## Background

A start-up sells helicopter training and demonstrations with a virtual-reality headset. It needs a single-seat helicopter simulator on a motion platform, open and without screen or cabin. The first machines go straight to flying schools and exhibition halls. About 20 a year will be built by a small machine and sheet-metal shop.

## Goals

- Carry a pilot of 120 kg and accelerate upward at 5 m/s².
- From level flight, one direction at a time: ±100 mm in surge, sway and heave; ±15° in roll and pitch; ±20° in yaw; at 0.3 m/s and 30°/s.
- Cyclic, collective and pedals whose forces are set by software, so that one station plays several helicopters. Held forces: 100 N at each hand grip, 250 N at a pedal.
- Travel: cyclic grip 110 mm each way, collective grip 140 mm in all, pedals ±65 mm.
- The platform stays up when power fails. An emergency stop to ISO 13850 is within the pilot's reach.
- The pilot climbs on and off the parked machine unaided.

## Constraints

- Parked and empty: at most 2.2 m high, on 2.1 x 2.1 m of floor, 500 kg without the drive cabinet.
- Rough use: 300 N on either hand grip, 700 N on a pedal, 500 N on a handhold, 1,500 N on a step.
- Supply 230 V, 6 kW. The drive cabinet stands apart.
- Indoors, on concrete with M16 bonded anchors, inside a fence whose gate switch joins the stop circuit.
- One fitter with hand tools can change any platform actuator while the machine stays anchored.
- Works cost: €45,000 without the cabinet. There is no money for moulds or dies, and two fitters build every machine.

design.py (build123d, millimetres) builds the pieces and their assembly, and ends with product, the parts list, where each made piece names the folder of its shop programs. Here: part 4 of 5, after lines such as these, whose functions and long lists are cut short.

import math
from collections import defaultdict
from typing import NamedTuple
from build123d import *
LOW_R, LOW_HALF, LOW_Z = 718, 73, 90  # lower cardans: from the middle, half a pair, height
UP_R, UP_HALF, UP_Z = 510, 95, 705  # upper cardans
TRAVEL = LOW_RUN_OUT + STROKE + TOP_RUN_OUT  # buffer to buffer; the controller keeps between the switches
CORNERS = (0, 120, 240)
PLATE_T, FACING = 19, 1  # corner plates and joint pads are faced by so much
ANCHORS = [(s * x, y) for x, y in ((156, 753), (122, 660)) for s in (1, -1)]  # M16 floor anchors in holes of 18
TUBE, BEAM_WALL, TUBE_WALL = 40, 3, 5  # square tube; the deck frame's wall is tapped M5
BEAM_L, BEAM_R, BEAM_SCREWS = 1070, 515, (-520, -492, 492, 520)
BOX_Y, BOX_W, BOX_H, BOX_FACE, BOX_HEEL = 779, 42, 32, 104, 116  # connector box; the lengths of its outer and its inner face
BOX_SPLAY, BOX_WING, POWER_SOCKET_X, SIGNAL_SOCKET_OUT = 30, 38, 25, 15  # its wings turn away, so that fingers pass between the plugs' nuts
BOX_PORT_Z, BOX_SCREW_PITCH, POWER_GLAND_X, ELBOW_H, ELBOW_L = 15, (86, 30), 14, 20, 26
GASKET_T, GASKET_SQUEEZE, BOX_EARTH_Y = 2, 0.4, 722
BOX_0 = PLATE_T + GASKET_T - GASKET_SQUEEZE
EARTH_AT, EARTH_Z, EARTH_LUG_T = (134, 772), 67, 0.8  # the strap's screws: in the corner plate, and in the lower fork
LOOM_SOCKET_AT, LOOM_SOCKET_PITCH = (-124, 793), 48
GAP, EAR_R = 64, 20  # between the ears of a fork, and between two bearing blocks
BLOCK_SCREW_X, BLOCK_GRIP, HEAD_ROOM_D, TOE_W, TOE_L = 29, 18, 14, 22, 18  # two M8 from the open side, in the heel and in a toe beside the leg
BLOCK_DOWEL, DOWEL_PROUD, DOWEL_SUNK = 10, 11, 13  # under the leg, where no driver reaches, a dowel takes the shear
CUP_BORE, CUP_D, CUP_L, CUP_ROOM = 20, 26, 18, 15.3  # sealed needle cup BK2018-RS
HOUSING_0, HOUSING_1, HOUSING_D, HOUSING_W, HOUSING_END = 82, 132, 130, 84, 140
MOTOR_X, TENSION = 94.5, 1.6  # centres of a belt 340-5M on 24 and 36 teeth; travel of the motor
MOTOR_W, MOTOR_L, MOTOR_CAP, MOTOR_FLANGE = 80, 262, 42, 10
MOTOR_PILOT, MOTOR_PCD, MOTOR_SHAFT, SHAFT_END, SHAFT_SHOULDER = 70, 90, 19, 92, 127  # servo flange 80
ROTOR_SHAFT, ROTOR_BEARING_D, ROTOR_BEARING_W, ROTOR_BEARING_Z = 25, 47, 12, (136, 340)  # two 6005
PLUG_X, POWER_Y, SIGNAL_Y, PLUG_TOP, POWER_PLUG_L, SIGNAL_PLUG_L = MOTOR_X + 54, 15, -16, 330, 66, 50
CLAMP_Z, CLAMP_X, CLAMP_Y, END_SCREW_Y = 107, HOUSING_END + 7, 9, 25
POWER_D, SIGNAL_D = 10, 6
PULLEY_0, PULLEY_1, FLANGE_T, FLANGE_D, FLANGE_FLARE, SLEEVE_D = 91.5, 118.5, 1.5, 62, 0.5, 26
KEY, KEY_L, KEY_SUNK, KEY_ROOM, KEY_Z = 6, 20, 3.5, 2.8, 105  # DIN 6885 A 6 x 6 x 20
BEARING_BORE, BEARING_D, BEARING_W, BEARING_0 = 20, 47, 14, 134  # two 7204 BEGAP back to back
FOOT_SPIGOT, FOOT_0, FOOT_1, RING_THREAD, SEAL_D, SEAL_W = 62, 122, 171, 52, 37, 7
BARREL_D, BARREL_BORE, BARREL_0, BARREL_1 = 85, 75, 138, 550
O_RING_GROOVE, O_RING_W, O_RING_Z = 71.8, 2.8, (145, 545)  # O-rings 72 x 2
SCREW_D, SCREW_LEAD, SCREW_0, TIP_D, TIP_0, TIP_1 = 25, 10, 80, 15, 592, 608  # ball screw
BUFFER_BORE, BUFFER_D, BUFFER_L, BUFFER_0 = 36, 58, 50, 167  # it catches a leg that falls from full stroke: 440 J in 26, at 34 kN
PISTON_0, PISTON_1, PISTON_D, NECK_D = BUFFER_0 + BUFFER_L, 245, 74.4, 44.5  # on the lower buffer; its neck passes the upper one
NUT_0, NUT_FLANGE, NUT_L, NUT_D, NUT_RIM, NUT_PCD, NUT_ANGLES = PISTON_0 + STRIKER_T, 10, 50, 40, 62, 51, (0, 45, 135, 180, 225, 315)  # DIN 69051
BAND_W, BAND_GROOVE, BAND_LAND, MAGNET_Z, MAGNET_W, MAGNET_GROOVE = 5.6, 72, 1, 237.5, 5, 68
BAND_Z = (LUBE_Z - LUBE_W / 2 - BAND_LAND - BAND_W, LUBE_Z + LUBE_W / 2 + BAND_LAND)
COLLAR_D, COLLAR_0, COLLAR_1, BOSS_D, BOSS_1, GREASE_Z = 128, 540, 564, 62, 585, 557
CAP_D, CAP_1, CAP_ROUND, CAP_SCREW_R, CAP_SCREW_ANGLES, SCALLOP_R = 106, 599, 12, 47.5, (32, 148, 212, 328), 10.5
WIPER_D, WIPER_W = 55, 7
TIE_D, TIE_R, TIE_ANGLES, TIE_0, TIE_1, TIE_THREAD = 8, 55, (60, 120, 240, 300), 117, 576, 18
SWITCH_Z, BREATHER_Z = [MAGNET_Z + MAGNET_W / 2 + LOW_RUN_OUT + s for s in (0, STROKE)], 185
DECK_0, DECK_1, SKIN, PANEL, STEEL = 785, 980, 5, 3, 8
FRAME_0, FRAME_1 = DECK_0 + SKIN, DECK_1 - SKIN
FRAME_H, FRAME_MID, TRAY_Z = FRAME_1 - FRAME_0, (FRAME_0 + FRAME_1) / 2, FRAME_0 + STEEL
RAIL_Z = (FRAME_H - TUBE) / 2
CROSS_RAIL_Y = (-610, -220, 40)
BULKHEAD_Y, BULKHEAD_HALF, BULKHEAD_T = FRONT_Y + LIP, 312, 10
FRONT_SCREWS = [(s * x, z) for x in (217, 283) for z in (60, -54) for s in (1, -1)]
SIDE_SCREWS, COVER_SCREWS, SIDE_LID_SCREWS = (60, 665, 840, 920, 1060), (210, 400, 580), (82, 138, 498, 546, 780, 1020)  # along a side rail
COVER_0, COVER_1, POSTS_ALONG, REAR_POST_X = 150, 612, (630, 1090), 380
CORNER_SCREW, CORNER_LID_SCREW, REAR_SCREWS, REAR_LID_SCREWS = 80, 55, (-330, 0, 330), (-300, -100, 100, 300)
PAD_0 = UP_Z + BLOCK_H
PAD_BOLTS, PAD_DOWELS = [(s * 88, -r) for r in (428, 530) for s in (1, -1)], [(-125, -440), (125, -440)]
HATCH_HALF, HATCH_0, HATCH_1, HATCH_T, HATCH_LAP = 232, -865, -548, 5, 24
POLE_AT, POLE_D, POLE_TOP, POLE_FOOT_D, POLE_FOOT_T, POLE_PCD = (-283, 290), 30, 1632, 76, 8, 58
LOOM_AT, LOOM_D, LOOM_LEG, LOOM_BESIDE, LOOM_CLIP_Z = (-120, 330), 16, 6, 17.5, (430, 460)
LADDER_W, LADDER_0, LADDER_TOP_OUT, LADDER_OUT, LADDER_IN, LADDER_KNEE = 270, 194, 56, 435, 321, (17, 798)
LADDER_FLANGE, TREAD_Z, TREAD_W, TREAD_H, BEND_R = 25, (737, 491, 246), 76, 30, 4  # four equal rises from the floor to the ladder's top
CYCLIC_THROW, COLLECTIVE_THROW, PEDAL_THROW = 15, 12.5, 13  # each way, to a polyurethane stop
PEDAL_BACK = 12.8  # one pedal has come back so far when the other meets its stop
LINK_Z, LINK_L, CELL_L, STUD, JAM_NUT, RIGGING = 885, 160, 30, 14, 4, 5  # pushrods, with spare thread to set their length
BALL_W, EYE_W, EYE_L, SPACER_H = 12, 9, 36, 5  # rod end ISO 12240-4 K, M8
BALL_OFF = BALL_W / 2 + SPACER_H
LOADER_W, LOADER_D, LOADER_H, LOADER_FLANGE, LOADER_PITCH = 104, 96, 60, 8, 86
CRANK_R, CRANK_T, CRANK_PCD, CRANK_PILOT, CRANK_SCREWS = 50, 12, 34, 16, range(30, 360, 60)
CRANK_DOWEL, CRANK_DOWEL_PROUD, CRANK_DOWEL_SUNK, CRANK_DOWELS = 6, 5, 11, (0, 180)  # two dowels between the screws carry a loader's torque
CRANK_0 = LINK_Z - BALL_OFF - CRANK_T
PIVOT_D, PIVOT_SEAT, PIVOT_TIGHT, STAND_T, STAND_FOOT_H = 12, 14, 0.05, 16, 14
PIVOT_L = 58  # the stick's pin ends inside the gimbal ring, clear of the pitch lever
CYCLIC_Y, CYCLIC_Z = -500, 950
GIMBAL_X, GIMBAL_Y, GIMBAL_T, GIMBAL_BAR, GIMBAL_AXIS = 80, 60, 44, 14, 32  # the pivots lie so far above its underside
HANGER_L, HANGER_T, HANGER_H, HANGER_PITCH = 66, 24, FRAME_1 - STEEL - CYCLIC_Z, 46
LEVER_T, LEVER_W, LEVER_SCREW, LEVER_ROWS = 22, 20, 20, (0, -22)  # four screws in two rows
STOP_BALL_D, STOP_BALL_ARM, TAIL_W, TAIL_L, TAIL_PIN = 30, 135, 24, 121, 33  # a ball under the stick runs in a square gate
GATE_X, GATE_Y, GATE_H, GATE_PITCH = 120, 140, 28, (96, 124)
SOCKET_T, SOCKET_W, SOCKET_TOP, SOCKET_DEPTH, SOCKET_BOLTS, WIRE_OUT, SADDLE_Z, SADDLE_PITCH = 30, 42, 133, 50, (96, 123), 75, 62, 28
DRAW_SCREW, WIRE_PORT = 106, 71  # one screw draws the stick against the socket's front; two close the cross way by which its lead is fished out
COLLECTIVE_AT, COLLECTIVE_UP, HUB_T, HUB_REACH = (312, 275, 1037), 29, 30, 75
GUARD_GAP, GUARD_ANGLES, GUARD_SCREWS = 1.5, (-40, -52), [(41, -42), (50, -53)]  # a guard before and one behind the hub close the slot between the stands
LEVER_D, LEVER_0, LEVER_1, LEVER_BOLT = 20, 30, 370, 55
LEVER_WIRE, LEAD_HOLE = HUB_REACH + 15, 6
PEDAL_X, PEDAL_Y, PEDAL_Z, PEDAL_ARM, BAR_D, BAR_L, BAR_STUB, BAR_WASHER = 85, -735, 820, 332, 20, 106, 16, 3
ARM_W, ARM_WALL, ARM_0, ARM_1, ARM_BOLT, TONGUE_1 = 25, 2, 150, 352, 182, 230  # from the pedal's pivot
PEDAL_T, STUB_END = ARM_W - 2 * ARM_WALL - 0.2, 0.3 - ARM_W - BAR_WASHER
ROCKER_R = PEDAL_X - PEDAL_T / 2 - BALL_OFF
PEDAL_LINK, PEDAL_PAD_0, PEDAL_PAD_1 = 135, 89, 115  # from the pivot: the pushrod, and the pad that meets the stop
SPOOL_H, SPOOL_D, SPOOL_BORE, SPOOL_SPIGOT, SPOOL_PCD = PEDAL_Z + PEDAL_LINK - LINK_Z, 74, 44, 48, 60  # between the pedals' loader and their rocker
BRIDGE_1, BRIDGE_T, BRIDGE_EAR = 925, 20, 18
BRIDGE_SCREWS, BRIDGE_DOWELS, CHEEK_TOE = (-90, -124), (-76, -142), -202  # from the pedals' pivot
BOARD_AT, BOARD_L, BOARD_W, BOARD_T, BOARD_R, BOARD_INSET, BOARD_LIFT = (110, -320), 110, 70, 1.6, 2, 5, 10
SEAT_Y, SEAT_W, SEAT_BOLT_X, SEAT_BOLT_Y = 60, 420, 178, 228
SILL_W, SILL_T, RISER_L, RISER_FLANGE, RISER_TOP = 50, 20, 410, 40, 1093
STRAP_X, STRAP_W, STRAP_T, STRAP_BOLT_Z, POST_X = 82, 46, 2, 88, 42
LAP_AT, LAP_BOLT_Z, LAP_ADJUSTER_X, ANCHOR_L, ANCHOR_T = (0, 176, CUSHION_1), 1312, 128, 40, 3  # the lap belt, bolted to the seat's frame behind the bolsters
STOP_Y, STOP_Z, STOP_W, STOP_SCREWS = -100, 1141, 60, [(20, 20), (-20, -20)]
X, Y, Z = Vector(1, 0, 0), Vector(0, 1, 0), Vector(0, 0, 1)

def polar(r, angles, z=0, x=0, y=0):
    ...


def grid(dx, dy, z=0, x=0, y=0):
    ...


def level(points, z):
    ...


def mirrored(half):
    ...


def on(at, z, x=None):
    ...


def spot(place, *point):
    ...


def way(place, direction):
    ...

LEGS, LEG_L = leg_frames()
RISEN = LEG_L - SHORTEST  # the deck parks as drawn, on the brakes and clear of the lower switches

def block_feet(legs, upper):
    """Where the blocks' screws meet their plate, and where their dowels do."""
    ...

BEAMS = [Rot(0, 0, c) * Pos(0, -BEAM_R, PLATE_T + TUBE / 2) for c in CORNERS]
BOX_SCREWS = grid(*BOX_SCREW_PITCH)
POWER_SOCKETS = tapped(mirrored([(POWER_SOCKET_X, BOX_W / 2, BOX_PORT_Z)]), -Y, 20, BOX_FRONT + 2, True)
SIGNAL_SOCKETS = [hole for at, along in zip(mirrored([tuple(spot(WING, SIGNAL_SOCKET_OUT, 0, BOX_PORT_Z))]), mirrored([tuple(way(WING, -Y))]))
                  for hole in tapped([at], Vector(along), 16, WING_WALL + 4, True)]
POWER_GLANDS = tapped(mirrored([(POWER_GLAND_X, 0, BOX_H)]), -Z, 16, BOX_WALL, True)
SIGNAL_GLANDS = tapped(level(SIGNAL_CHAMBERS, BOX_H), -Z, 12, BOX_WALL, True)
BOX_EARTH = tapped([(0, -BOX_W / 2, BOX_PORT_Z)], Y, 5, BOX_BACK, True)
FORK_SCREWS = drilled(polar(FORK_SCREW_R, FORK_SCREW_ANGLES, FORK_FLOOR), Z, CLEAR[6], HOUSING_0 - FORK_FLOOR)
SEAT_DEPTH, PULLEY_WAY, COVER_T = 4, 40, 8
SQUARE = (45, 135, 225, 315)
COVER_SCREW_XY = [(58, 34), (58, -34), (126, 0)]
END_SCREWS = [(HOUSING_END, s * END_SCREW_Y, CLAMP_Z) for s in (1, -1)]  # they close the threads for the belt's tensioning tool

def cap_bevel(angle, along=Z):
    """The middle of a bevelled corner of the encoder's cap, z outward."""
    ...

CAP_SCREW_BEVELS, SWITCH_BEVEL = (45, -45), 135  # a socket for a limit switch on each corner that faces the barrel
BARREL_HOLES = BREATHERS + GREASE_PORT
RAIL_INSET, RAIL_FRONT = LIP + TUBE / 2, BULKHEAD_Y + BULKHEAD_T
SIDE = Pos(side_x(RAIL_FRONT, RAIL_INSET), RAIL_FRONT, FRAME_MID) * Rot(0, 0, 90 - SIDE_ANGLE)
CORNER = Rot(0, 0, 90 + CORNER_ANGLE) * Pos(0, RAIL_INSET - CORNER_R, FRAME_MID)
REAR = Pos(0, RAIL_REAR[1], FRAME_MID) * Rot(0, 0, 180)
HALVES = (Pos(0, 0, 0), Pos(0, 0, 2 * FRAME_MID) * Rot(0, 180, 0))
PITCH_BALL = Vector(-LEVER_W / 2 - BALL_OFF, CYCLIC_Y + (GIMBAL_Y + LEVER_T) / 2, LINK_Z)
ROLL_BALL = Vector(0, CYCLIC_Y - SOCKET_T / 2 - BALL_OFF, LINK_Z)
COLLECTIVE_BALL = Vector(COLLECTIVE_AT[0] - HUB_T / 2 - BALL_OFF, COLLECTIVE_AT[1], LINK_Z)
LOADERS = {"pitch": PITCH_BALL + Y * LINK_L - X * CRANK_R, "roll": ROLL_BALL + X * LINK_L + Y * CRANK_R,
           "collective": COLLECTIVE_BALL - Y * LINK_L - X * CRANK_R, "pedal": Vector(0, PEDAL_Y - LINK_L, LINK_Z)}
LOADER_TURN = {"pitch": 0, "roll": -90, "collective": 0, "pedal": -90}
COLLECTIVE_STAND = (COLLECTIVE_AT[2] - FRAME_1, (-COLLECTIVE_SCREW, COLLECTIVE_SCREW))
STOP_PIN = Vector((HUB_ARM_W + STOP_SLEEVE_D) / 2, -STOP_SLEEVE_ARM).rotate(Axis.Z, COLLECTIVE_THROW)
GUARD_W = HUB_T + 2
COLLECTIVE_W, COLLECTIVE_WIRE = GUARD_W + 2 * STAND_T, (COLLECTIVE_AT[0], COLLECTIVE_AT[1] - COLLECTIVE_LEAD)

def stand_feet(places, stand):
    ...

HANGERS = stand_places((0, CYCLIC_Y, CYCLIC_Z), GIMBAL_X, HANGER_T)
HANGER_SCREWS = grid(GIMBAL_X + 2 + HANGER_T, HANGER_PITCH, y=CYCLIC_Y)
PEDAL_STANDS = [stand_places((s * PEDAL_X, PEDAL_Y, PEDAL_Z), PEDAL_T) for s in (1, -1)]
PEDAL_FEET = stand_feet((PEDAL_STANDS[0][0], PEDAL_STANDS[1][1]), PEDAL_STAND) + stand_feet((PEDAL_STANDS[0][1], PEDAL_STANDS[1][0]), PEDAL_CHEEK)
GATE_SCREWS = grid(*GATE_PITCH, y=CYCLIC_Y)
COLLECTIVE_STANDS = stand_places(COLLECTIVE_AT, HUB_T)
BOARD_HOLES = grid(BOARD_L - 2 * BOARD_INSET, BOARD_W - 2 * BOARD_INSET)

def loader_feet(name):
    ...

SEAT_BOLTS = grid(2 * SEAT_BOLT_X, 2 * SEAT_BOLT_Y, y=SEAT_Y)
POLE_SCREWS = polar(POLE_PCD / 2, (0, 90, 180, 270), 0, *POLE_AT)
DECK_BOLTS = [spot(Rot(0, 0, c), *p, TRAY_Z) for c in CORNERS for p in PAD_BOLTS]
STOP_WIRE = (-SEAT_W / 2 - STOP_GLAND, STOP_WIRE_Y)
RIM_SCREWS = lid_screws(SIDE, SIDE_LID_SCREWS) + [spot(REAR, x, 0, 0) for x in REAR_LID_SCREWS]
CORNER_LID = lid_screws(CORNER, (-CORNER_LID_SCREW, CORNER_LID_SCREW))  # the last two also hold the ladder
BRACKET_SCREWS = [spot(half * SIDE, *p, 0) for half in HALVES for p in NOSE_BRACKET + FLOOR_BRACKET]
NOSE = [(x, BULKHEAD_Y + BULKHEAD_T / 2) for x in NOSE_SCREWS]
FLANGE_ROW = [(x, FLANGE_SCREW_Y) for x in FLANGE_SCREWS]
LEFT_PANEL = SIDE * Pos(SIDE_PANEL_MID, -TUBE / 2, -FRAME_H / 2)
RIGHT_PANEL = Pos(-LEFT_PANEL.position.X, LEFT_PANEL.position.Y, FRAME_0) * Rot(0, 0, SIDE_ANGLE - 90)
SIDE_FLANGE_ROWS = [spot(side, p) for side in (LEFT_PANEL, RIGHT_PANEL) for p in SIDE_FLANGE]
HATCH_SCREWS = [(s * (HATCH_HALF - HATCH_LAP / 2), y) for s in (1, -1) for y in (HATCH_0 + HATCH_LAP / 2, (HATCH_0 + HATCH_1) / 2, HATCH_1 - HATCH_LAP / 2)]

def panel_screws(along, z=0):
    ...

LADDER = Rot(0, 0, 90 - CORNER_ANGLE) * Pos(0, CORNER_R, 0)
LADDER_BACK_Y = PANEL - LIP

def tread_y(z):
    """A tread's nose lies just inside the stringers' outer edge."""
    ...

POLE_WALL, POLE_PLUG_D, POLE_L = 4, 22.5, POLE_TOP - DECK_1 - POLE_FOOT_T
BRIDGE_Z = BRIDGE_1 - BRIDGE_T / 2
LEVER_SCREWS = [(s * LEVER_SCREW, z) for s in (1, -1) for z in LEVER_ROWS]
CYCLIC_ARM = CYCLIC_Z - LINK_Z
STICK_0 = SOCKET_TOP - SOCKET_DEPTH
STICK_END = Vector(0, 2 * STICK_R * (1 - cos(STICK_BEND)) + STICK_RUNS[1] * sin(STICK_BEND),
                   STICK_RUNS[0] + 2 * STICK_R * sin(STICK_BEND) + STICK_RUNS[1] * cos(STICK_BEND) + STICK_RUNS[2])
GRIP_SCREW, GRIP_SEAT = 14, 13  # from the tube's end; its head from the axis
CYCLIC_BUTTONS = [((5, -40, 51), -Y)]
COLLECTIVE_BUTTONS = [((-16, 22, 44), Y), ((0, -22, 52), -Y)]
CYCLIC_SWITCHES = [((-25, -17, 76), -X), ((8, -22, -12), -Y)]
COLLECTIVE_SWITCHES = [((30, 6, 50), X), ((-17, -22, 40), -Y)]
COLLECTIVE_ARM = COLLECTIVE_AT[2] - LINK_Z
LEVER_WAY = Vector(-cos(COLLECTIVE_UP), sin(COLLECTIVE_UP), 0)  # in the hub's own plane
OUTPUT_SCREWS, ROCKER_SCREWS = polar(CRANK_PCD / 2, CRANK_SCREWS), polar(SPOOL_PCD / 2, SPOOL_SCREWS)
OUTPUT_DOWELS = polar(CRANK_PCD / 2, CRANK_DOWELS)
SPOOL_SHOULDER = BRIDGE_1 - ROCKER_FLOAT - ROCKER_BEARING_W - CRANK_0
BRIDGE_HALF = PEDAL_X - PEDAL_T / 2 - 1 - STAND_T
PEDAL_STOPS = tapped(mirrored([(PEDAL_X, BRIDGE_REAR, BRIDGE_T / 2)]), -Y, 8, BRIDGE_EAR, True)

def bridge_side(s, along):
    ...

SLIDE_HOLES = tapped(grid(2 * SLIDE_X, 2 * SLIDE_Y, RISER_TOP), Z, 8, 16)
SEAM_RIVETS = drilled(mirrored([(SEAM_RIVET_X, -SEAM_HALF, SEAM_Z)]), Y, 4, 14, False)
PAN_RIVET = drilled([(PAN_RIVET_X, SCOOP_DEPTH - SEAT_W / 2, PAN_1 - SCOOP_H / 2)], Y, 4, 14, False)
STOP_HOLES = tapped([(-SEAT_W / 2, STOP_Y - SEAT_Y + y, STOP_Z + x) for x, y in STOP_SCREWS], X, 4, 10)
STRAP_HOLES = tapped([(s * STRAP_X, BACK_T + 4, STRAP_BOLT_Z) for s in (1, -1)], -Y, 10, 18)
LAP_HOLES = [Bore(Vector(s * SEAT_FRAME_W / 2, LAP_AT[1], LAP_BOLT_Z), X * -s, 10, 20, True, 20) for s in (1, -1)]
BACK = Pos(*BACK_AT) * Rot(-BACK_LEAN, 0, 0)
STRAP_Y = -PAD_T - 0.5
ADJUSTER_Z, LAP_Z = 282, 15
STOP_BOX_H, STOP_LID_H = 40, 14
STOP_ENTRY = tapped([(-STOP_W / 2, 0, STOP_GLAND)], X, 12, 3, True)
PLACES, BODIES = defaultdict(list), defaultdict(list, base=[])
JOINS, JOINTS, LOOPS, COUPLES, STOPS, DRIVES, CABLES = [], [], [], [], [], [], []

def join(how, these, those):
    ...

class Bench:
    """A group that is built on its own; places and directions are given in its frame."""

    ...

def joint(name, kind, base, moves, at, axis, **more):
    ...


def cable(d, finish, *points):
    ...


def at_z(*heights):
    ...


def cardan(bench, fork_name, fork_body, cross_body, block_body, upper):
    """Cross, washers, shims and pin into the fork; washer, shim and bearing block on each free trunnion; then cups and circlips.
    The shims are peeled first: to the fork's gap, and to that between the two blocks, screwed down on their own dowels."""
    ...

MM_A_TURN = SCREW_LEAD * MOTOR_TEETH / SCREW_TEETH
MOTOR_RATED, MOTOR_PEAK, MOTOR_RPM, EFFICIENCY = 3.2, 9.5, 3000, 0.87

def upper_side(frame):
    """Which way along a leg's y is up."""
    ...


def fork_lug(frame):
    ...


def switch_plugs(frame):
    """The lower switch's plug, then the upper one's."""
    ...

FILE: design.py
def build_leg(n, frame):
    barrel, rod, spindle, rotor, low, high = (f"{part} {n}" for part in ("barrel", "rod", "screw", "rotor", "lower cross", "upper cross"))
    risen, motor_at = at_z(RISEN), Pos(MOTOR_X, 0, 0)

    foot = Bench(f"bearing set {n}", frame)
    bearing_housing = foot.put("Bearing housing", barrel)
    for ring in at_z(BEARING_0 + BEARING_W, BEARING_0):
        foot.step(foot.lay("Thrust outer ring", barrel, ring) + foot.lay("Thrust inner ring", spindle, ring), Z * -60)
    clamp_ring = foot.put("Clamp ring", barrel, (), Z * -30)
    join("press", foot.put("Shaft seal", barrel, at_z(FOOT_0), Z * -20), clamp_ring)
    lower_buffer = foot.put("Lower buffer", barrel, at_z(BUFFER_0), Z * 20)
    join("press", lower_buffer, bearing_housing)
    foot.put("O-ring", barrel, at_z(O_RING_Z[0]), Z * 60)

    ram = Bench(f"ram {n}", frame)
    ball_screw, ball_nut = ram.step(ram.lay("Ball screw", spindle) + ram.lay("Ball nut", rod, *risen))
    piston = ram.put("Piston", rod, risen, Z * 380)
    striker = ram.put("Striker ring", rod, risen, Z * -200)
    ram.drive("Sunk screw M6x25", rod, polar(NUT_PCD / 2, NUT_ANGLES, PISTON_0 + RISEN), -Z)
    ram.put("Guide band", rod, at_z(*[z + RISEN for z in BAND_Z]), in_place="wound")
    ram.put("Magnet band", rod, at_z(MAGNET_Z + RISEN), in_place="wound")
    ram.put("Tip bush", spindle, (), Z * 30)
    join("snap", ram.put("Tip circlip", spindle, at_z(TIP_1), Z * 15), [ball_screw])
    ram.put("Piston rod", rod, risen, Z * 330)  # locking compound in both its threads holds the screw's 14 N m

    head = Bench(f"cylinder head {n}", frame)
    collar = head.put("Collar", barrel)
    join("press", head.put("Rod bush", barrel, (), Z * -55), collar)
    upper_buffer = head.put("Upper buffer", barrel, at_z(PISTON_1 + TRAVEL), Z * -20)
    join("press", upper_buffer, collar)
    head.put("O-ring", barrel, at_z(O_RING_Z[1]), Z * -30)
    cap = head.put("Seal cap", barrel, (), Z * 35)
    head.drive("Cap screw M4x25", barrel, polar(CAP_SCREW_R, CAP_SCREW_ANGLES, BARREL_1), -Z)
    join("press", head.put("Wiper", barrel, at_z(CAP_1 - WIPER_W), Z * 20), cap)
    head.drive("Grease nipple", barrel, [(COLLAR_D / 2, 0, GREASE_Z)], X)

    motor = Bench(f"motor {n}", frame * motor_at)
    fixed = [name for piece in ("Motor case", "Motor stator", "Motor brake", "Encoder board", "Encoder cap") for name in motor.lay(piece, barrel)]
    fixed += motor.lay("Encoder screw", barrel, *map(cap_bevel, CAP_SCREW_BEVELS))
    case, stator, *_, shaft = motor.step(fixed + motor.lay("Motor bearing", barrel, *at_z(*ROTOR_BEARING_Z)) + motor.lay("Motor rotor", rotor))
    motor.put("Key", rotor, [Pos(MOTOR_SHAFT / 2 - KEY_SUNK, 0, 0)], X * 45)
    motor_pulley = motor.put("Motor pulley", rotor, (), Z * -45)
    motor.put("End washer", rotor, at_z(PULLEY_0 - 3), Z * -10)
    motor.drive("Button screw M6x14", rotor, [(0, 0, PULLEY_0 - 3)], -Z)

    leg = Bench(f"leg {n}", frame)
    leg.put("Belt housing", barrel)
    leg.take(foot, Z * 30)
    leg.take(ram, Z * 130)
    leg.put("Seal sleeve", spindle, (), Z * -70)
    leg.put("Pulley flange", spindle, at_z(PULLEY_1), Z * -50)
    leg.put("Key", spindle, [Pos(BEARING_BORE / 2 - KEY_SUNK, 0, 0)], X * 10, Z * -45)
    screw_pulley = leg.put("Screw pulley", spindle, (), Z * -50)
    leg.take(motor, Z * 60)
    belt = leg.put("Belt", barrel, at_z(KEY_Z), Z * -45)
    for piece, z in (("Washer M5", 0), ("Cap screw M5x20", 1)):
        leg.drive(piece, barrel, polar(MOTOR_PCD / 2, SQUARE, HOUSING_1 + MOTOR_FLANGE + z, MOTOR_X), Z, MOTOR_L + 30)
    leg.put("Pulley flange", spindle, [on(Z * PULLEY_0, -Z)], Z * -20)
    leg.put("Shaft nut", spindle, at_z(HOUSING_0), Z * -20)
    leg.put("Barrel", barrel, (), Z * 600)
    for piece, hole in zip(("Breather", "Breather", "Barrel nipple"), BARREL_HOLES):
        leg.drive(piece, barrel, [hole.at], -hole.along)
    tie_rods = leg.put("Tie rod", barrel, [Pos(*p) for p in polar(TIE_R, TIE_ANGLES)], Z * 30)
    below = 3 if upper_side(frame) > 0 else 0
    join("clamp", leg.put("Limit switch", barrel, [Rot(0, 0, TIE_ANGLES[below]) * z for z in at_z(*SWITCH_Z)], Z * 370), [tie_rods[below]])
    if n == LOOM_LEG:
        k = 0 if upper_side(frame) > 0 else 3
        join("clamp", leg.put("Loom clip", barrel, [Pos(*polar(TIE_R, TIE_ANGLES, z)[k]) for z in LOOM_CLIP_Z], Z * 370), [tie_rods[k]])
    leg.take(head, Z * 210)
    leg.drive("Lock nut M8", barrel, polar(TIE_R, TIE_ANGLES, COLLAR_1), Z, 45)
    lower_fork = leg.put("Lower fork", barrel, (), Z * -20)
    leg.drive("Cap screw M6x35", barrel, [h.at for h in FORK_SCREWS], -Z)
    leg.put("Belt cover", barrel, at_z(HOUSING_0 - COVER_T), Z * -30)
    leg.drive("Sunk screw M4x16", barrel, level(COVER_SCREW_XY, HOUSING_0 - COVER_T), -Z)
    lug = fork_lug(frame)
    leg.put("Earth lug", barrel, [lug], X * 25)
    leg.drive("Button screw M5x8", barrel, [spot(lug, 0, 0, EARTH_LUG_T)], X)
    upper_fork = leg.put("Upper fork", rod, [on(Z * LEG_L, -Z, X)], Z * 35)
    cardan(leg, lower_fork, barrel, low, "base", False)
    cardan(leg, upper_fork, rod, high, "deck", True)
    for plug, y in (("Power plug", POWER_Y), ("Signal plug", SIGNAL_Y)):
        join("press", leg.put(plug, barrel, [Pos(PLUG_X, y, PLUG_TOP)], Z * -20), [case])  # pushed in and locked by its coupling nut
    for plug in switch_plugs(frame):
        join("press", leg.put("Switch plug", barrel, [plug], way(plug, Z) * 60), [f"Encoder cap-{n}"])
    leg.drive("Button screw M5x8", barrel, END_SCREWS, X)
    leg.put("Cable clamp", barrel, (), X * 20)
    leg.drive("Cap screw M4x22", barrel, [(HOUSING_END + 14, 0, CLAMP_Z)], X)

    foot_at, head_at, across, normal, along = frame.position, spot(frame, 0, 0, LEG_L), way(frame, X), way(frame, Y), way(frame, Z)
    # The strokes bound the cardans, at 28 degrees below and 47 above, so their hinges are given no range of their own
    joint(f"lower pitch {n}", "hinge", "base", low, foot_at, across)
    joint(f"lower sway {n}", "hinge", low, barrel, foot_at, normal)
    joint(f"leg {n}", "turn-slide", barrel, rod, spot(frame, 0, 0, COLLAR_1), along, range=[-RISEN, TRAVEL - RISEN])
    joint(f"screw {n}", "hinge", barrel, spindle, spot(frame, 0, 0, BEARING_0 + BEARING_W), along)
    joint(f"motor {n}", "hinge", barrel, rotor, spot(frame, MOTOR_X, 0, HOUSING_1), along)
    joint(f"upper sway {n}", "hinge", rod, high, head_at, normal)
    if n == 1:
        joint(f"upper pitch {n}", "hinge", high, "deck", head_at, across)
    else:
        LOOPS.extend({"between": [high, "deck"], "at": head_at + across * s * (GAP + CUP_L) / 2, "axis": across} for s in (1, -1))  # one at each needle cup
    # The rod's twist adds up to 0.7 of stroke, which the controller takes off; the ratio leaves it out
    COUPLES.append({"follows": f"screw {n}", "drive": f"leg {n}.slide", "ratio": -360 / SCREW_LEAD, "between": [ball_screw, ball_nut], "unit": True})
    COUPLES.append({"follows": f"motor {n}", "drive": f"screw {n}", "between": motor_pulley + screw_pulley, "belt": belt[0]})
    STOPS.append({"joint": f"leg {n}.slide", "at": -RISEN, "between": striker + lower_buffer})
    STOPS.append({"joint": f"leg {n}.slide", "at": TRAVEL - RISEN, "between": piston + upper_buffer})
    newtons = lambda torque: round(torque * 2000 * math.pi / MM_A_TURN * EFFICIENCY, -2)
    DRIVES.append({"joint": f"leg {n}.slide", "by": [stator, shaft], "rated": newtons(MOTOR_RATED), "peak": newtons(MOTOR_PEAK), "speed": round(MOTOR_RPM / 60 * MM_A_TURN), "brake": True})
    return leg


def place_of(name):
    piece, _, number = name.rpartition("-")
    return PLACES[piece][int(number) - 1]


def press_in(dowels, plates, middle):
    for dowel in dowels:
        join("press", [dowel], [min(plates, key=lambda p: (spot(place_of(p), middle) - place_of(dowel).position).length)])


BOX = Pos(0, BOX_Y, BOX_0)
BOX_LUG, BOX_PLATE_LUG = on(BOX_EARTH[0].at, -Y, Z), Pos(0, BOX_EARTH_Y, PLATE_T) * Rot(0, 0, 90)


def gland_place(hole):
    """Each elbow is swivelled toward its own leg."""
    return Pos(hole.at) * Rot(0, 0, math.copysign(BOX_SPLAY, -hole.at.X))


def build_box(n, corner):
    box = Bench(f"connector box {n}", corner * BOX)
    box.put("Connector box", "base")
    for piece, holes in (("Base socket", POWER_SOCKETS), ("Feedback socket", SIGNAL_SOCKETS)):
        for hole in holes:
            box.put(piece, "base", [on(hole.at, -hole.along, Z)], hole.along * -20)
    for piece, holes in (("Power gland", POWER_GLANDS), ("Feedback gland", SIGNAL_GLANDS)):
        box.put(piece, "base", [gland_place(hole) for hole in holes], Z * 20)
    box.put("Earth lug", "base", [BOX_LUG], Y * -20)
    box.drive("Button screw M5x8", "base", [spot(BOX_LUG, 0, 0, EARTH_LUG_T)], -Y)
    return box


def build_base(main):
    """The blocks' screws stay in reach on the anchored machine: with the deck propped, a leg comes out whole with both cardans."""
    base, corners = Bench("motion base"), [Rot(0, 0, c) for c in CORNERS]
    plates = base.put("Corner plate", "base", corners)
    base.put("Tie beam", "base", BEAMS, Z * 50)
    base.drive("Cap screw M8x20", "base", [spot(beam, x, 0, BEAM_WALL - TUBE / 2) for beam in BEAMS for x in BEAM_SCREWS], Z, 70)
    earth_points = [c * Pos(s * EARTH_AT[0], EARTH_AT[1], PLATE_T) * Rot(0, 0, 90 - s * 70) for c in corners for s in (1, -1)] + [c * BOX_PLATE_LUG for c in corners]
    base.put("Earth lug", "base", earth_points, Z * 40)
    base.drive("Button screw M5x8", "base", [spot(p, 0, 0, EARTH_LUG_T) for p in earth_points], Z, 40)
    base.put("Box gasket", "base", [c * Pos(0, BOX_Y, PLATE_T) for c in corners], Z * 50)
    for n, corner in enumerate(corners, 1):
        base.take(build_box(n, corner), Z * 50)
    base.drive("Cap screw M5x45", "base", [spot(c * BOX, p) for c in corners for p in level(BOX_SCREWS, BOX_H)], Z)
    base.put("Loom socket", "base", [Pos(*LOOM_SOCKET_AT, PLATE_T)], Z * 50)
    base.drive("Button screw M5x12", "base", polar(LOOM_SOCKET_PITCH / 2, (0, 180), PLATE_T + 4, *LOOM_SOCKET_AT), Z)
    screws, dowels = block_feet(LEGS, False)
    press_in(base.drive("Dowel 10x24", "base", level(dowels, PLATE_T - DOWEL_SUNK), Z), plates, Y * LOW_R)
    for n, frame in enumerate(LEGS, 1):
        base.take(build_leg(n, frame), Z * 40)
    base.drive("Cap screw M8x30", "base", level(screws, PLATE_T + BLOCK_GRIP), Z)
    pads = base.put("Joint pad", "deck", [c * Pos(0, 0, PAD_0) for c in corners], Z * 30)
    screws, dowels = block_feet(LEGS, True)
    press_in(base.drive("Dowel 10x24", "deck", level(dowels, PAD_0 - DOWEL_PROUD), Z), pads, Y * -UP_R)
    base.drive("Cap screw M8x30", "deck", level(screws, PAD_0 - BLOCK_GRIP), -Z)
    press_in(base.drive("Dowel 6x16", "deck", [spot(c, *p, FRAME_0 - 9) for c in corners for p in PAD_DOWELS], Z), pads, Y * -UP_R)
    main.take(base)
    # The studs are bonded into the floor by a template, the base is lowered over them, and the nuts follow; here each goes in as one
    anchors = []
    for corner in corners:
        for x, y in ANCHORS:
            way_in = [Vector(x, 60)] if y > LOW_R else [Y * -400, Z * 900]
            anchors += main.put("Floor anchor", "base", [corner * Pos(x, y, PLATE_T)], Z * (PLATE_T + 2), *[way(corner, move) for move in way_in])
    return plates + anchors


def build_frame(deck):
    """MIG fillet welds, in a jig. Threads and dowel holes are made in the welded frame, from one datum; then it is powder coated."""
    def weld(piece, where, *to, move=Z * 60):
        name = deck.put(piece, "deck", [where], *([move] if deck.steps else []))
        for other in to:
            join("weld", name, other)
        return name

    def ring(z, posts=None):
        lift = [half * Pos(0, 0, z * s) for half, s in zip(HALVES, (1, -1))]
        rear = weld("Rear rail", lift[0] * REAR, *[p[2] for p in posts or []])
        corners = [weld("Corner rail", half * CORNER, rear) for half in lift]
        sides = [weld("Side rail", half * SIDE, corners[k], *(posts[k][:2] if posts else [])) for k, half in enumerate(lift)]
        cross = [weld(f"{name} cross rail", Pos(0, y, FRAME_MID + z), *sides) for name, y in zip(("Front", "Middle", "Rear")[:2 if posts else 3], CROSS_RAIL_Y)]
        return rear, corners, sides, cross

    rear, corners, sides, cross = ring(-RAIL_Z)
    bulkhead = weld("Bulkhead", on((0, RAIL_FRONT, FRAME_MID), -Y, X), *sides, move=Y * -30)
    weld("Pedal tray", Pos(0, 0, FRAME_0), bulkhead, cross[0])
    weld("Front tray", Pos(0, 0, FRAME_0), *cross[:2])
    for k, tray in enumerate((Pos(0, 0, FRAME_0), Pos(0, 0, TRAY_Z) * Rot(0, 180, 0))):
        weld("Rear tray", tray, cross[2], sides[k], corners[k], rear)
    upright = Rot(0, 90, 0)
    posts = [[*[weld("Post", half * SIDE * Pos(x, 0, 0) * upright, sides[k]) for x in POSTS_ALONG], weld("Post", half * REAR * Pos(REAR_POST_X, 0, 0) * upright, rear)]
             for k, half in enumerate(HALVES)]
    rear, corners, sides, cross = ring(RAIL_Z, posts)
    join("weld", sum(sides, []), bulkhead)
    weld("Seat plate", Pos(0, 0, FRAME_1 - STEEL), cross[1], rear)
    weld("Gimbal plate", Pos(0, 0, FRAME_1 - STEEL), cross[0])
    for half, side, z in zip(HALVES, sides, (FRAME_H / 2 - STEEL, -FRAME_H / 2)):
        for piece in ("Nose bracket", "Floor bracket"):
            weld(piece, half * SIDE * Pos(0, 0, z), side)


def loader_place(name, z=TRAY_Z):
    return Pos(LOADERS[name].X, LOADERS[name].Y, z) * Rot(0, 0, LOADER_TURN[name])


def loader_way(name):
    return (Z * 36, X * -LOADERS[name].X, Z * 160) if name == "collective" else (Z * 190,)


def build_loader(deck, name):
    crank, centre = f"{name} crank", loader_place(name)
    unit = deck.step(deck.lay("Loader case", "deck", centre) + deck.lay("Loader output", crank, centre), *loader_way(name))
    deck.drive("Cap screw M6x14", "deck", level(loader_feet(name), TRAY_Z + LOADER_FLANGE), Z, 200)
    joint(f"{name} loader", "hinge", "deck", crank, spot(centre, 0, 0, LOADER_H), Z)
    return unit


def bolt_output(deck, name):
    deck.drive("Cap screw M5x20", f"{name} crank", [spot(loader_place(name, CRANK_0 + CRANK_T), p) for p in OUTPUT_SCREWS], Z, 130)


def build_pushrod(bench, name, crank, lever, ball, run, out, way_in=(), bolt_way=(), twisted=False):
    """From the ball on the lever, whose bolt comes from `out`, along `run` to the ball on the crank; gives the place of that one's bolt."""
    body, link, far = f"{name} pushrod", Bench(f"{name} pushrod"), ball + run * LINK_L
    from_crank = lambda length: [on(far - run * length, -run)]
    link.put("Load cell", body, from_crank(EYE_L + JAM_NUT))
    link.put("Thin nut M8", body, from_crank(EYE_L), run * 20)
    link.put("Thin nut M8", body, from_crank(EYE_L + JAM_NUT + CELL_L), run * -20)
    link.put("Pushrod", body, from_crank(EYE_L + 2 * JAM_NUT + CELL_L), run * -25)
    link.put("Thin nut M8", body, from_crank(LINK_L - EYE_L - JAM_NUT), run * -20)
    for at, axis, shank, holder in ((far, Z, -run, crank), (ball, out, run, lever)):
        link.step(link.lay("Rod end", body, on(at, axis, shank)) + link.lay("Rod end ball", holder, on(at, axis)), shank * -25)
        link.put("Ball spacer", holder, [on(at - axis * BALL_OFF, axis)], axis * -15)
    if twisted:  # the stick's pitch twists this rod, half in each eye; a second cone keeps the bolt's head clear
        link.put("Ball spacer", lever, [on(ball + out * BALL_OFF, -out)], out * 15)
    bench.take(link, *way_in or [out * 40])
    bench.put(f"Button screw M8x{30 + SPACER_H * twisted}", lever, [on(ball + out * (BALL_W / 2 + SPACER_H * twisted), out)], *bolt_way or [out * 45])
    joint(f"{name} rod end", "ball", crank, body, far, run, range={"tilt": [-50, 50], "lean": [-13, 13], "turn": [-13, 13]})
    LOOPS.append({"between": [body, lever], "at": ball, "type": "ball"})
    return [Pos(far + Z * BALL_W / 2)]


LOADER_RATED, LOADER_PEAK, LOADER_SPEED = 48, 120, 280


def loaded(name, unit, ratio):
    """Crank and pushrod are rated at their ratio in mid-travel"""
    DRIVES.append({"joint": name, "by": unit, "rated": round(LOADER_RATED * ratio), "peak": round(LOADER_PEAK * ratio), "speed": round(LOADER_SPEED / ratio), "brake": False})


def stand_on_pins(bench, pieces, places, thick=STAND_T):
    """A bush on each end of the pivot, and a stand over it."""
    stands = []
    for s, piece, stand in zip((1, -1), pieces, places):
        bush = bench.put("Pivot bush", "deck", [on(spot(stand, 0, 0, thick * (s < 0)), X * -s)], X * s * 30)
        stands += bench.put(piece, "deck", [stand], X * s * 30)
        join("press", bush, stands[-1:])
    return stands


def control(name, base, moves, at, axis, ends, meetings):
    """A control's hinge, and the two copies that meet at its lower and at its upper end."""
    joint(name, "hinge", base, moves, at, axis, range=ends)
    STOPS.extend({"joint": name, "at": end, "between": pair} for end, pair in zip(ends, meetings))


def build_pedals(deck):
    loader, bridge_0 = build_loader(deck, "pedal"), BRIDGE_1 - BRIDGE_T
    middle = Bench("pedal bridge", Pos(0, LOADERS["pedal"].Y, 0))
    bridge = middle.put("Pedal bridge", "deck", at_z(bridge_0))
    stops = middle.drive("Pedal stop", "deck", [h.at + Z * bridge_0 for h in PEDAL_STOPS], Y)
    for s in (1, -1):
        join("press", middle.drive("Dowel 6x16", "deck", [Vector(p) + Vector(-s * 8, 0, bridge_0) for p in bridge_side(s, BRIDGE_DOWELS)], X * s), bridge)
    spindle, seat = Bench("rocker spindle", middle.frame * Pos(0, 0, CRANK_0)), at_z(SPOOL_SHOULDER)
    clocked = Rot(0, 0, LOADER_TURN["pedal"])
    spool = spindle.put("Rocker spool", "pedal crank", [clocked])
    _, inner_ring = spindle.step(spindle.lay("Rocker outer ring", "deck", *seat) + spindle.lay("Rocker inner ring", "pedal crank", *seat), Z * 30)
    join("press", [inner_ring], spool)
    dowels = [spot(clocked, p) for p in level(OUTPUT_DOWELS, CRANK_DOWEL_SUNK)]
    join("press", spindle.drive("Dowel 6x16", "pedal crank", dowels, -Z), spool)
    spindle.put("Spool spacer", "pedal crank", (), Z * 20)
    middle.take(spindle, Z * -40)
    middle.put("Pedal rocker", "pedal crank", at_z(CRANK_0 + SPOOL_H), Z * 20)
    middle.drive("Cap screw M5x20", "pedal crank", level(ROCKER_SCREWS, CRANK_0 + SPOOL_H + CRANK_T), Z)
    unit, meetings = Bench("pedal unit"), []
    unit.take(middle)
    for s, side, stands, stop in zip((1, -1), ("left", "right"), PEDAL_STANDS, stops):
        pivot, pedal, body = Vector(s * PEDAL_X, PEDAL_Y, PEDAL_Z), Bench(f"{side} pedal"), f"{side} pedal"
        arm = pedal.put("Pedal lever", body, [on(pivot - X * PEDAL_T / 2, X, Y)])
        join("press", pedal.drive("Pivot pin", body, [pivot], X, PIVOT_L), arm)
        stand_on_pins(pedal, ("Pedal stand", "Pedal cheek")[::s], stands)
        bolt = build_pushrod(pedal, side, "pedal crank", body, Vector(s * ROCKER_R, PEDAL_Y, PEDAL_Z + PEDAL_LINK), -Y, X * -s)
        unit.take(pedal, X * s * 70)
        unit.drive("Cap screw M8x30", "deck", [(s * (BRIDGE_HALF + STAND_T), PEDAL_Y + y, BRIDGE_Z) for y in BRIDGE_SCREWS], X * s)
        unit.put("Button screw M8x30", "pedal crank", bolt, Z * 40)
        meetings.insert(0, [*arm, stop])
    deck.take(unit, Z * 190)
    bolt_output(deck, "pedal")  # the loader's pilot centres the unit before its feet are screwed down
    deck.drive("Cap screw M6x20", "deck", level(PEDAL_FEET, TRAY_Z + STAND_FOOT_H), Z)
    control("pedals", "deck", "left pedal", Vector(PEDAL_X, PEDAL_Y, PEDAL_Z), X, [-PEDAL_BACK, PEDAL_THROW], meetings)
    joint("right pedal", "hinge", "deck", "right pedal", Vector(-PEDAL_X, PEDAL_Y, PEDAL_Z), X)
    loaded("pedals", loader, PEDAL_LINK / ROCKER_R)


def build_controls(deck):
    pitch, roll, collective = build_loader(deck, "pitch"), build_loader(deck, "roll"), build_loader(deck, "collective")
    for name in ("pitch", "roll", "collective"):
        body = f"{name} crank"
        dowelled = Bench(body, loader_place(name, CRANK_0))
        crank = dowelled.put("Crank", body)
        join("press", dowelled.drive("Dowel 6x16", body, level(OUTPUT_DOWELS, -CRANK_DOWEL_PROUD), Z), crank)
        deck.take(dowelled, *loader_way(name))
        bolt_output(deck, name)

    centre, cyclic = Vector(0, CYCLIC_Y, CYCLIC_Z), Bench("gimbal")
    ring = cyclic.put("Gimbal ring", "gimbal", [Pos(centre - Z * GIMBAL_AXIS)])
    for s in (1, -1):
        join("press", cyclic.put("Pivot bush", "gimbal", [on(centre + Y * s * (SOCKET_T / 2 + 1), Y * -s)], Y * -s * 14, Z * 30), ring)
        join("press", cyclic.drive("Gimbal pin", "gimbal", [centre + X * s * (GIMBAL_X / 2 - GIMBAL_BAR)], X * s), ring)
    socket = cyclic.put("Stick socket", "stick", [on(centre + Y * SOCKET_T / 2, -Y, X)], Z * 150)
    join("press", cyclic.drive("Pivot pin", "stick", [centre], Y, PIVOT_L + 10), socket)
    peg = cyclic.drive("Dowel 12x60", "stick", [centre - Z * (TAIL_L - TAIL_PIN)], -Z)
    ball = cyclic.put("Stop ball", "stick", [Pos(centre - Z * STOP_BALL_ARM)], Z * -40)
    join("press", socket + ball, peg)
    cyclic.put("Pitch lever", "gimbal", [on(centre + Y * GIMBAL_Y / 2, Y, -X)], Y * 30)
    cyclic.drive("Cap screw M8x35", "gimbal", [centre + Vector(x, GIMBAL_Y / 2 + LEVER_T, z) for x, z in LEVER_SCREWS], Y)
    saddle = on(centre + Vector(0, -SOCKET_T / 2, SADDLE_Z), -Y, X)
    cyclic.put("Cable saddle", "stick", [saddle], Y * -30)
    cyclic.drive("Button screw M5x12", "stick", [spot(saddle, p) for p in polar(SADDLE_PITCH / 2, (0, 180), 2)], -Y)
    stand_on_pins(cyclic, ["Gimbal hanger"] * 2, HANGERS, HANGER_T)
    gate, slide = deck.put("Stop gate", "deck", [Pos(0, CYCLIC_Y, TRAY_Z)], Z * 90, Y * 120, Z * 100), HANGER_L + 3
    deck.take(cyclic, Y * slide, Z * 180, aside={gate[0]: Y * slide / 2})  # the loose gate slides along with the ball
    deck.drive("Cap screw M6x35", "deck", level(GATE_SCREWS, TRAY_Z + GATE_H), Z, 190)
    deck.drive("Button screw M8x20", "deck", level(HANGER_SCREWS, FRAME_1), Z)
    pitch_bolt = build_pushrod(deck, "pitch", "pitch crank", "gimbal", PITCH_BALL, Y, -X, (Z * 10, X * -115, Z * 140), (X * -130, Z * 130))
    roll_bolt = build_pushrod(deck, "roll", "roll crank", "stick", ROLL_BALL, X, -Y, (Z * 10, X * 135, Z * 140), (Y * -40, X * 135, Z * 130), twisted=True)
    control("cyclic pitch", "deck", "gimbal", centre, X, [-CYCLIC_THROW, CYCLIC_THROW], [ball + gate] * 2)
    control("cyclic roll", "gimbal", "stick", centre, Y, [-CYCLIC_THROW, CYCLIC_THROW], [ball + gate] * 2)
    deck.put("Button screw M8x30", "pitch crank", pitch_bolt, Z * 130)
    deck.put("Button screw M8x30", "roll crank", roll_bolt, Z * 130)
    loaded("cyclic pitch", pitch, CYCLIC_ARM / CRANK_R)
    loaded("cyclic roll", roll, CYCLIC_ARM / CRANK_R)

    pivot, lever = Vector(COLLECTIVE_AT), Bench("collective pivot")
    hub = lever.put("Collective hub", "collective", [on(pivot - X * HUB_T / 2, X, Y)])
    join("press", lever.drive("Pivot pin", "collective", [pivot], X, PIVOT_L), hub)
    stands, meetings = stand_on_pins(lever, ["Collective stand"] * 2, COLLECTIVE_STANDS), []
    for s in (-1, 1):
        at = pivot + Vector(0, s * STOP_PIN.X, STOP_PIN.Y)
        buffer = lever.put("Stop sleeve", "deck", [on(at - X * HUB_T / 2, X)], Y * s * 50)
        join("press", stands + buffer, lever.drive("Dowel 12x60", "deck", [at - X * 30], X))
        meetings.append(hub + buffer)
        lever.put("Collective guard", "deck", [on(pivot - X * s * GUARD_W / 2, X * s, Y * s)], Y * s * 50)
    for s in (-1, 1):
        lever.drive("Button screw M4x25", "deck", [pivot + Vector(s * COLLECTIVE_W / 2, *p) for p in mirrored(GUARD_SCREWS)], X * s)
    deck.take(lever, Z * 120)
    deck.drive("Cap screw M6x20", "deck", level(stand_feet(COLLECTIVE_STANDS, COLLECTIVE_STAND), FRAME_1 + STAND_FOOT_H), Z)
    control("collective", "deck", "collective", pivot, X, [-COLLECTIVE_THROW, COLLECTIVE_THROW], meetings)
    under_seat = (Z * 40, X * -COLLECTIVE_BALL.X, Z * 130)
    deck.put("Button screw M8x30", "collective crank", build_pushrod(deck, "collective", "collective crank", "collective", COLLECTIVE_BALL, -Y, -X, under_seat, under_seat[1:]), Z * 130)
    loaded("collective", collective, COLLECTIVE_ARM / CRANK_R)


BOARD = Pos(*BOARD_AT, TRAY_Z + BOARD_LIFT)
DISTRIBUTOR = Pos(-LOADERS["collective"].X, LOADERS["collective"].Y, TRAY_Z)
STICK = Pos(0, CYCLIC_Y, CYCLIC_Z + STICK_0)
LEVER = on(COLLECTIVE_AT, (0, LEVER_WAY.X, LEVER_WAY.Y), X)


def side_face(frame, out=0):
    """The outer face of a side of the frame: x along it, z outward."""
    return frame * Pos(0, -TUBE / 2 - out, 0) * Rot(90, 0, 0)


def build_ladder():
    """MIG stitch welds on the inside; powder coated as one."""
    ladder = Bench("ladder", LADDER)
    back = ladder.put("Ladder back", "deck", [on((0, LADDER_BACK_Y, FRAME_MID), Y, X)])
    stringers = [*ladder.put("Front stringer", "deck", [Pos(-LADDER_W / 2, 0, 0)], X * -30), *ladder.put("Rear stringer", "deck", [Pos(LADDER_W / 2, 0, 0)], X * 30)]
    treads = ladder.put("Tread", "deck", [Pos(0, tread_y(z), z) for z in TREAD_Z], Y * 120)
    for piece in back + treads + ladder.put("Ladder top", "deck", at_z(DECK_1), Z * 20):
        join("weld", stringers, [piece])
    return ladder

def build_deck(main):
    deck = Bench("deck")
    build_frame(deck)
    deck.put("Belly plate", "deck", at_z(DECK_0), Z * -30)
    deck.drive("Button screw M5x12", "deck", level(RIM_SCREWS, DECK_0), -Z)
    deck.drive("Loom gland", "deck", level([LOOM_AT], DECK_0), -Z)
    main.take(deck, Z * 50)
    main.drive("Cap screw M10x22", "deck", DECK_BOLTS, Z, 210)
    main.drive("Standoff", "deck", level([spot(BOARD, p) for p in BOARD_HOLES], TRAY_Z), Z)
    main.put("Amplifier board", "deck", [BOARD], Z * 180)
    main.drive("Cap screw M3x6", "deck", [spot(BOARD, *p[:2], BOARD_T) for p in BOARD_HOLES], Z)
    main.put("Distributor", "deck", [DISTRIBUTOR], Z * 36, X * LOADERS["collective"].X, Z * 160)
    main.drive("Cap screw M6x14", "deck", [spot(DISTRIBUTOR, p) for p in grid(LOADER_PITCH, LOADER_PITCH, LOADER_FLANGE)], Z, 200)
    build_controls(main)
    build_pedals(main)

    main.put("Front panel", "deck", [Pos(0, BULKHEAD_Y, FRAME_0)], Y * -40)
    main.drive("Washer M10", "deck", [(x, BULKHEAD_Y - PANEL, FRAME_MID + z) for x, z in FRONT_SCREWS], -Y)
    main.drive("Button screw M10x14", "deck", [(x, BULKHEAD_Y - PANEL - 2, FRAME_MID + z) for x, z in FRONT_SCREWS], -Y)
    for piece, side in (("Side panel", LEFT_PANEL), ("Right side panel", RIGHT_PANEL)):
        main.put(piece, "deck", [side], way(side, -Y) * 40)
    main.drive("Button screw M4x8", "deck", level(FLANGE_ROW + SIDE_FLANGE_ROWS, FRAME_0 + PANEL), Z)
    top = main.put("Top plate", "deck", at_z(FRAME_1), Z * 220)
    main.drive("Sunk screw M5x12", "deck", level(RIM_SCREWS + BRACKET_SCREWS + CORNER_LID[:2], DECK_1), Z)
    main.drive("Sunk screw M4x12", "deck", level(NOSE, DECK_1), Z)
    main.drive("Signal gland", "deck", level([STOP_WIRE], DECK_1), Z)
    join("press", main.drive("Deck grommet", "deck", level([COLLECTIVE_WIRE], DECK_1), Z), top)
    main.put("Pedal hatch", "deck", at_z(DECK_1), Z * 210)
    main.drive("Button screw M4x10", "deck", level(HATCH_SCREWS, DECK_1 + HATCH_T), Z)

    def cover(piece, frame, layer=0):
        main.put(piece, "deck", [side_face(frame, layer * PANEL)], way(frame, -Y) * 40)

    def fasten(frame, along, layers=1):
        main.drive("Button screw M5x12", "deck", [spot(side_face(frame), p) for p in panel_screws(along, layers * PANEL)], way(frame, -Y))

    for half in HALVES:
        fasten(half * SIDE, SIDE_SCREWS)
        cover("Access cover", half * SIDE, 1)
        fasten(half * SIDE, COVER_SCREWS, 2)
        cover("Corner panel", half * CORNER)
    cover("Rear panel", REAR)
    fasten(REAR, REAR_SCREWS)
    fasten(CORNER, (-CORNER_SCREW, CORNER_SCREW))
    main.take(build_ladder(), way(LADDER, Y) * 80)
    fasten(HALVES[1] * CORNER, (-CORNER_SCREW, CORNER_SCREW), 2)
    main.drive("Button screw M5x16", "deck", level(CORNER_LID[2:], DECK_1 + PANEL), Z)

    pole = Bench("pole", Pos(*POLE_AT, DECK_1))
    foot = pole.put("Pole foot", "deck")
    tube = pole.put("Pole", "deck", at_z(POLE_FOOT_T), Z * 20)
    join("weld", tube, foot)  # TIG fillet all round
    join("press", pole.put("Pole plug", "deck", at_z(POLE_FOOT_T + POLE_L), Z * 20), tube)
    main.take(pole, Z * 30)
    main.drive("Button screw M6x20", "deck", level(POLE_SCREWS, DECK_1 + POLE_FOOT_T), Z)


def build_station(main):
    for s, body in ((1, "left pedal"), (-1, "right pedal")):
        pivot = Pos(s * PEDAL_X, PEDAL_Y, PEDAL_Z)
        upright = Bench(f"{body} arm", pivot * Rot(0, 0, 90 - s * 90))
        arm = upright.put("Pedal arm", body)
        join("press", upright.put("Arm plug", body, at_z(ARM_1), Z * 20), arm)
        upright.drive("Washer M16", body, [(ARM_W / 2, 0, PEDAL_ARM)], X)
        upright.drive("Pedal bar", body, [(ARM_W / 2 + BAR_WASHER, 0, PEDAL_ARM)], X, 35)
        upright.drive("End washer", body, [(-ARM_W / 2, 0, PEDAL_ARM)], -X)
        upright.drive("Button screw M6x14", body, [(-ARM_W / 2 - 3, 0, PEDAL_ARM)], -X)
        main.take(upright, Z * 110)
        main.drive("Cap screw M6x35", body, [spot(pivot, s * ARM_W / 2, 0, ARM_BOLT)], X * s)
        main.drive("Lock nut M6", body, [spot(pivot, -s * ARM_W / 2, 0, ARM_BOLT)], X * -s)

    main.put("Cyclic stick", "stick", [STICK], Z * 60)
    bolts = [Vector(0, CYCLIC_Y, CYCLIC_Z + z) for z in SOCKET_BOLTS]
    main.drive("Cap screw M6x50", "stick", [p + X * SOCKET_W / 2 for p in bolts], X)
    main.drive("Lock nut M6", "stick", [p - X * SOCKET_W / 2 for p in bolts], -X)
    main.drive("Button screw M5x8", "stick", [(0, CYCLIC_Y - SOCKET_T / 2, CYCLIC_Z + DRAW_SCREW)], -Y)
    for s in (1, -1):
        main.drive("Cap screw M6x14", "stick", [(s * SOCKET_W / 2, CYCLIC_Y, CYCLIC_Z + WIRE_PORT)], X * s)
    grip = STICK * Pos(STICK_END)
    main.step(main.lay("Cyclic grip", "stick", grip) + main.lay("Cyclic trigger", "stick", *[grip * on(*b, Z) for b in CYCLIC_BUTTONS])
              + main.lay("Cyclic green button", "stick", *[grip * on(*b) for b in CYCLIC_SWITCHES]), Z * 50)
    main.drive("Button screw M4x25", "stick", [spot(grip, GRIP_SEAT, 0, -GRIP_SCREW)], X)

    lever = Bench("collective lever", LEVER)
    tube = lever.put("Collective lever", "collective")
    join("press", lever.drive("Grommet", "collective", [(-LEVER_D / 2, 0, LEVER_WIRE)], -X), tube)
    main.take(lever, way(LEVER, Z) * 60)
    main.drive("Cap screw M6x40", "collective", [spot(LEVER, HUB_T / 2, 0, LEVER_BOLT)], X)
    main.drive("Lock nut M6", "collective", [spot(LEVER, -HUB_T / 2, 0, LEVER_BOLT)], -X)
    head = LEVER * Pos(0, 0, LEVER_1)
    main.step(main.lay("Collective head", "collective", head) + main.lay("Collective button", "collective", *[head * on(*b) for b in COLLECTIVE_BUTTONS])
              + main.lay("Collective green button", "collective", *[head * on(*b) for b in COLLECTIVE_SWITCHES]), way(LEVER, Z) * 50)
    main.drive("Button screw M4x25", "collective", [spot(head, GRIP_SEAT, 0, -GRIP_SCREW)], X)

    seat, middle = Bench("seat"), Pos(0, SEAT_Y, 0)
    seat.step([*seat.lay("Seat pan", "deck", middle), *seat.lay("Seat bellows", "deck", middle), *seat.lay("Seat cushion", "deck"),
               *seat.lay("Seat back", "deck", BACK), *seat.lay("Seat rivet", "deck", *[middle * on(h.at, -Y) for h in SEAM_RIVETS + PAN_RIVET])])
    seat.put("Seat riser", "deck", [middle * Pos(0, 0, DECK_1 + SILL_T)], Z * -50)
    seat.drive("Cap screw M8x16", "deck", [spot(middle, h.at - Z * PANEL) for h in SLIDE_HOLES], -Z)
    on_strap = lambda x, z: BACK * on((x, STRAP_Y - STRAP_T, z), -Y, X)
    on_lap = lambda x: Pos(*LAP_AT) * Pos(x, 0, STRAP_T) * Rot(0, 0, 90)
    anchors = [BACK * on(h.at + Y * STRAP_T, Y, X) for h in STRAP_HOLES] + [on(h.at - h.along * STRAP_T, -h.along, Y) for h in LAP_HOLES]
    adjusters = [p for s in (1, -1) for p in (on_strap(s * STRAP_X, ADJUSTER_Z), on_lap(s * LAP_ADJUSTER_X))]
    seat.put("Harness", "deck", [BACK], in_place="threaded")
    for piece, fittings in (("Strap adjuster", adjusters), ("Strap anchor", anchors), ("Buckle", [on_lap(0)])):
        for fitting in fittings:
            seat.put(piece, "deck", [fitting], way(fitting, Z) * 10)  # they come on the webbing
    join("press", seat.put("Headrest", "deck", [BACK], way(BACK, Z) * 90), ["Seat back-1"])  # its notched posts latch in the seat's guides
    for anchor in anchors:
        seat.drive("Button screw M10x20", "deck", [spot(anchor, 0, 0, ANCHOR_T)], way(anchor, Z))
    stop = on((-SEAT_W / 2, STOP_Y, STOP_Z), -X, Z)
    seat.step([*seat.lay("Stop box", "deck", stop), *seat.lay("Stop lid", "deck", stop * Pos(0, 0, STOP_BOX_H)),
               *seat.lay("Stop button", "deck", stop * Pos(0, 0, STOP_BOX_H + STOP_LID_H))], X * -30)
    seat.drive("Cap screw M4x60", "deck", [spot(middle, h.at - X * (STOP_BOX_H + STOP_LID_H)) for h in STOP_HOLES], -X)
    seat.drive("Signal gland", "deck", [spot(stop, STOP_ENTRY[0].at)], -Z)
    main.put("Seat sill", "deck", [Pos(0, SEAT_Y + s * SEAT_BOLT_Y, DECK_1 + SILL_T / 2) for s in (1, -1)], Z * 40)
    main.take(seat, Z * 100)
    for k, out in enumerate((-Y, Y)):
        main.put("Cap screw M8x40", "deck", [Pos(*p) for p in level(SEAT_BOLTS[k::2], DECK_1 + SILL_T + PANEL)], Z * 250, out * 200)


# Supply, all from the cabinet, which is left out:
#   drive outputs, 3 x 230 V, 5.3 A rated and 16 A peak a motor, and 24 V 0.5 A for its brake: base socket, connector box, orange cable (4 x 1.5 + 2 x 0.5 mm2)
#   encoders, 5 V 0.1 A, and the two limit switches of a leg, 24 V: feedback socket, connector box, grey cable; each switch plugs into the encoder's cap, and runs on spare cores
#   48 V and CAN for the four loaders, which have their own drivers and draw 6.7 A rated and 16.5 A peak each, 66 A in all:
#     loom socket (80 A), deck loom (2 x 10 mm2 + 8 pairs), distributor (80 A), a fuse of 20 A and a lead of 2 x 2.5 mm2 each
#   12 V 0.2 A for the amplifier board and the grips, which report on CAN: deck loom, distributor; the board gives each load cell 5 V, and its five outputs go back down the loom
#   stop button, two channels of 24 V: distributor, deck loom, safety relay in the cabinet, which takes the torque off all drives, cuts the 48 V and drops the brakes
#   earth: a core in each orange cable, and straps on screws of their own across each lower cardan and from each connector box to its plate; the deck carries 48 V at most
#   the cabinet fuses every rail; the moving deck needs a fenced floor with a gate switch in the stop loop
ORANGE, GREY, EARTH, DARK = "#f08a12 rubber", "#7c8a92 rubber", "#b9c22a rubber", "black rubber"
HOME = Pos(0, 0, 0)


def wire_leg(n, leg):
    barrel = f"barrel {n}"
    corner = min((Rot(0, 0, c) for c in CORNERS), key=lambda c: (spot(c, 0, LOW_R, 0) - leg.position).length)
    s = math.copysign(1, spot(corner.inverse(), leg.position).X)
    power_loop = [((165, 830, 80), (-1, 1, -0.5)), ((80, 850, 70), (-1, -0.3, 0))]
    signal_loop = [((200, 815, 90), (-0.4, 0.6, -1)), ((120, 843, 58), (-1, -0.2, 0.2))]
    if n <= 2:  # those of the front legs hang to the floor
        signal_loop = [((203, 818, 76), (-0.3, 0.5, -1)), ((155, 872, 18), (-1, 0.6, 0)), ((98, 848, 62), (-0.5, -1, 0.5))]
    for d, finish, y, plug, clamp_y, gland, loop in ((POWER_D, ORANGE, POWER_Y, POWER_PLUG_L, CLAMP_Y, POWER_GLANDS[s < 0], power_loop),
                                                     (SIGNAL_D, GREY, SIGNAL_Y, SIGNAL_PLUG_L, -CLAMP_Y, SIGNAL_GLANDS[s < 0], signal_loop)):
        cable(d, finish, (barrel, leg, (PLUG_X, y, PLUG_TOP - plug + 6), -Z), (barrel, leg, (CLAMP_X, clamp_y, CLAMP_Z + 28), -Z), (barrel, leg, (CLAMP_X, clamp_y, CLAMP_Z - 12), -Z),
              *[("base", corner, (s * x, *at), (s * dx, *heading)) for (x, *at), (dx, *heading) in loop],
              *[("base", corner * BOX * gland_place(gland), (0, out, ELBOW_H), -Y) for out in (ELBOW_L + 5, 0)])
    lug, plate_lug = leg * fork_lug(leg), corner * Pos(s * EARTH_AT[0], EARTH_AT[1], PLATE_T) * Rot(0, 0, 90 - s * 70)
    cable(4, EARTH, (barrel, lug, (9, 0, 3), Z), (barrel, lug, (9, 0, 14), Z), ("base", corner, (s * 140, 800, 112), (-s * 0.3, 0, -1)),
          ("base", plate_lug, (9, 0, 24), -Z), ("base", plate_lug, (9, 0, 3), -Z))
    if s > 0:
        cable(4, EARTH, ("base", corner * BOX * BOX_LUG, (9, 0, 3), Z), ("base", corner * BOX * BOX_LUG, (9, 0, 10), Z),
              ("base", corner * BOX_PLATE_LUG, (9, 0, 10), -Z), ("base", corner * BOX_PLATE_LUG, (9, 0, 3), -Z))
    beside, up = BARREL_D / 2 + 4, upper_side(leg)
    switches = leg * Rot(0, 0, -up * TIE_ANGLES[0])
    round_barrel = [(barrel, leg, (beside + 1, 0, SWITCH_Z[1] - 60), (0, up, -1))]
    for z, s, via, plug in zip(SWITCH_Z, (1, -1), ([], round_barrel), switch_plugs(leg)):
        cable(2.5, DARK, (barrel, switches, (beside, 0, z + s * 12), Z * s), *via, (barrel, leg * plug, (20, 0, 7), -X), (barrel, leg * plug, (11, 0, 7), -X))
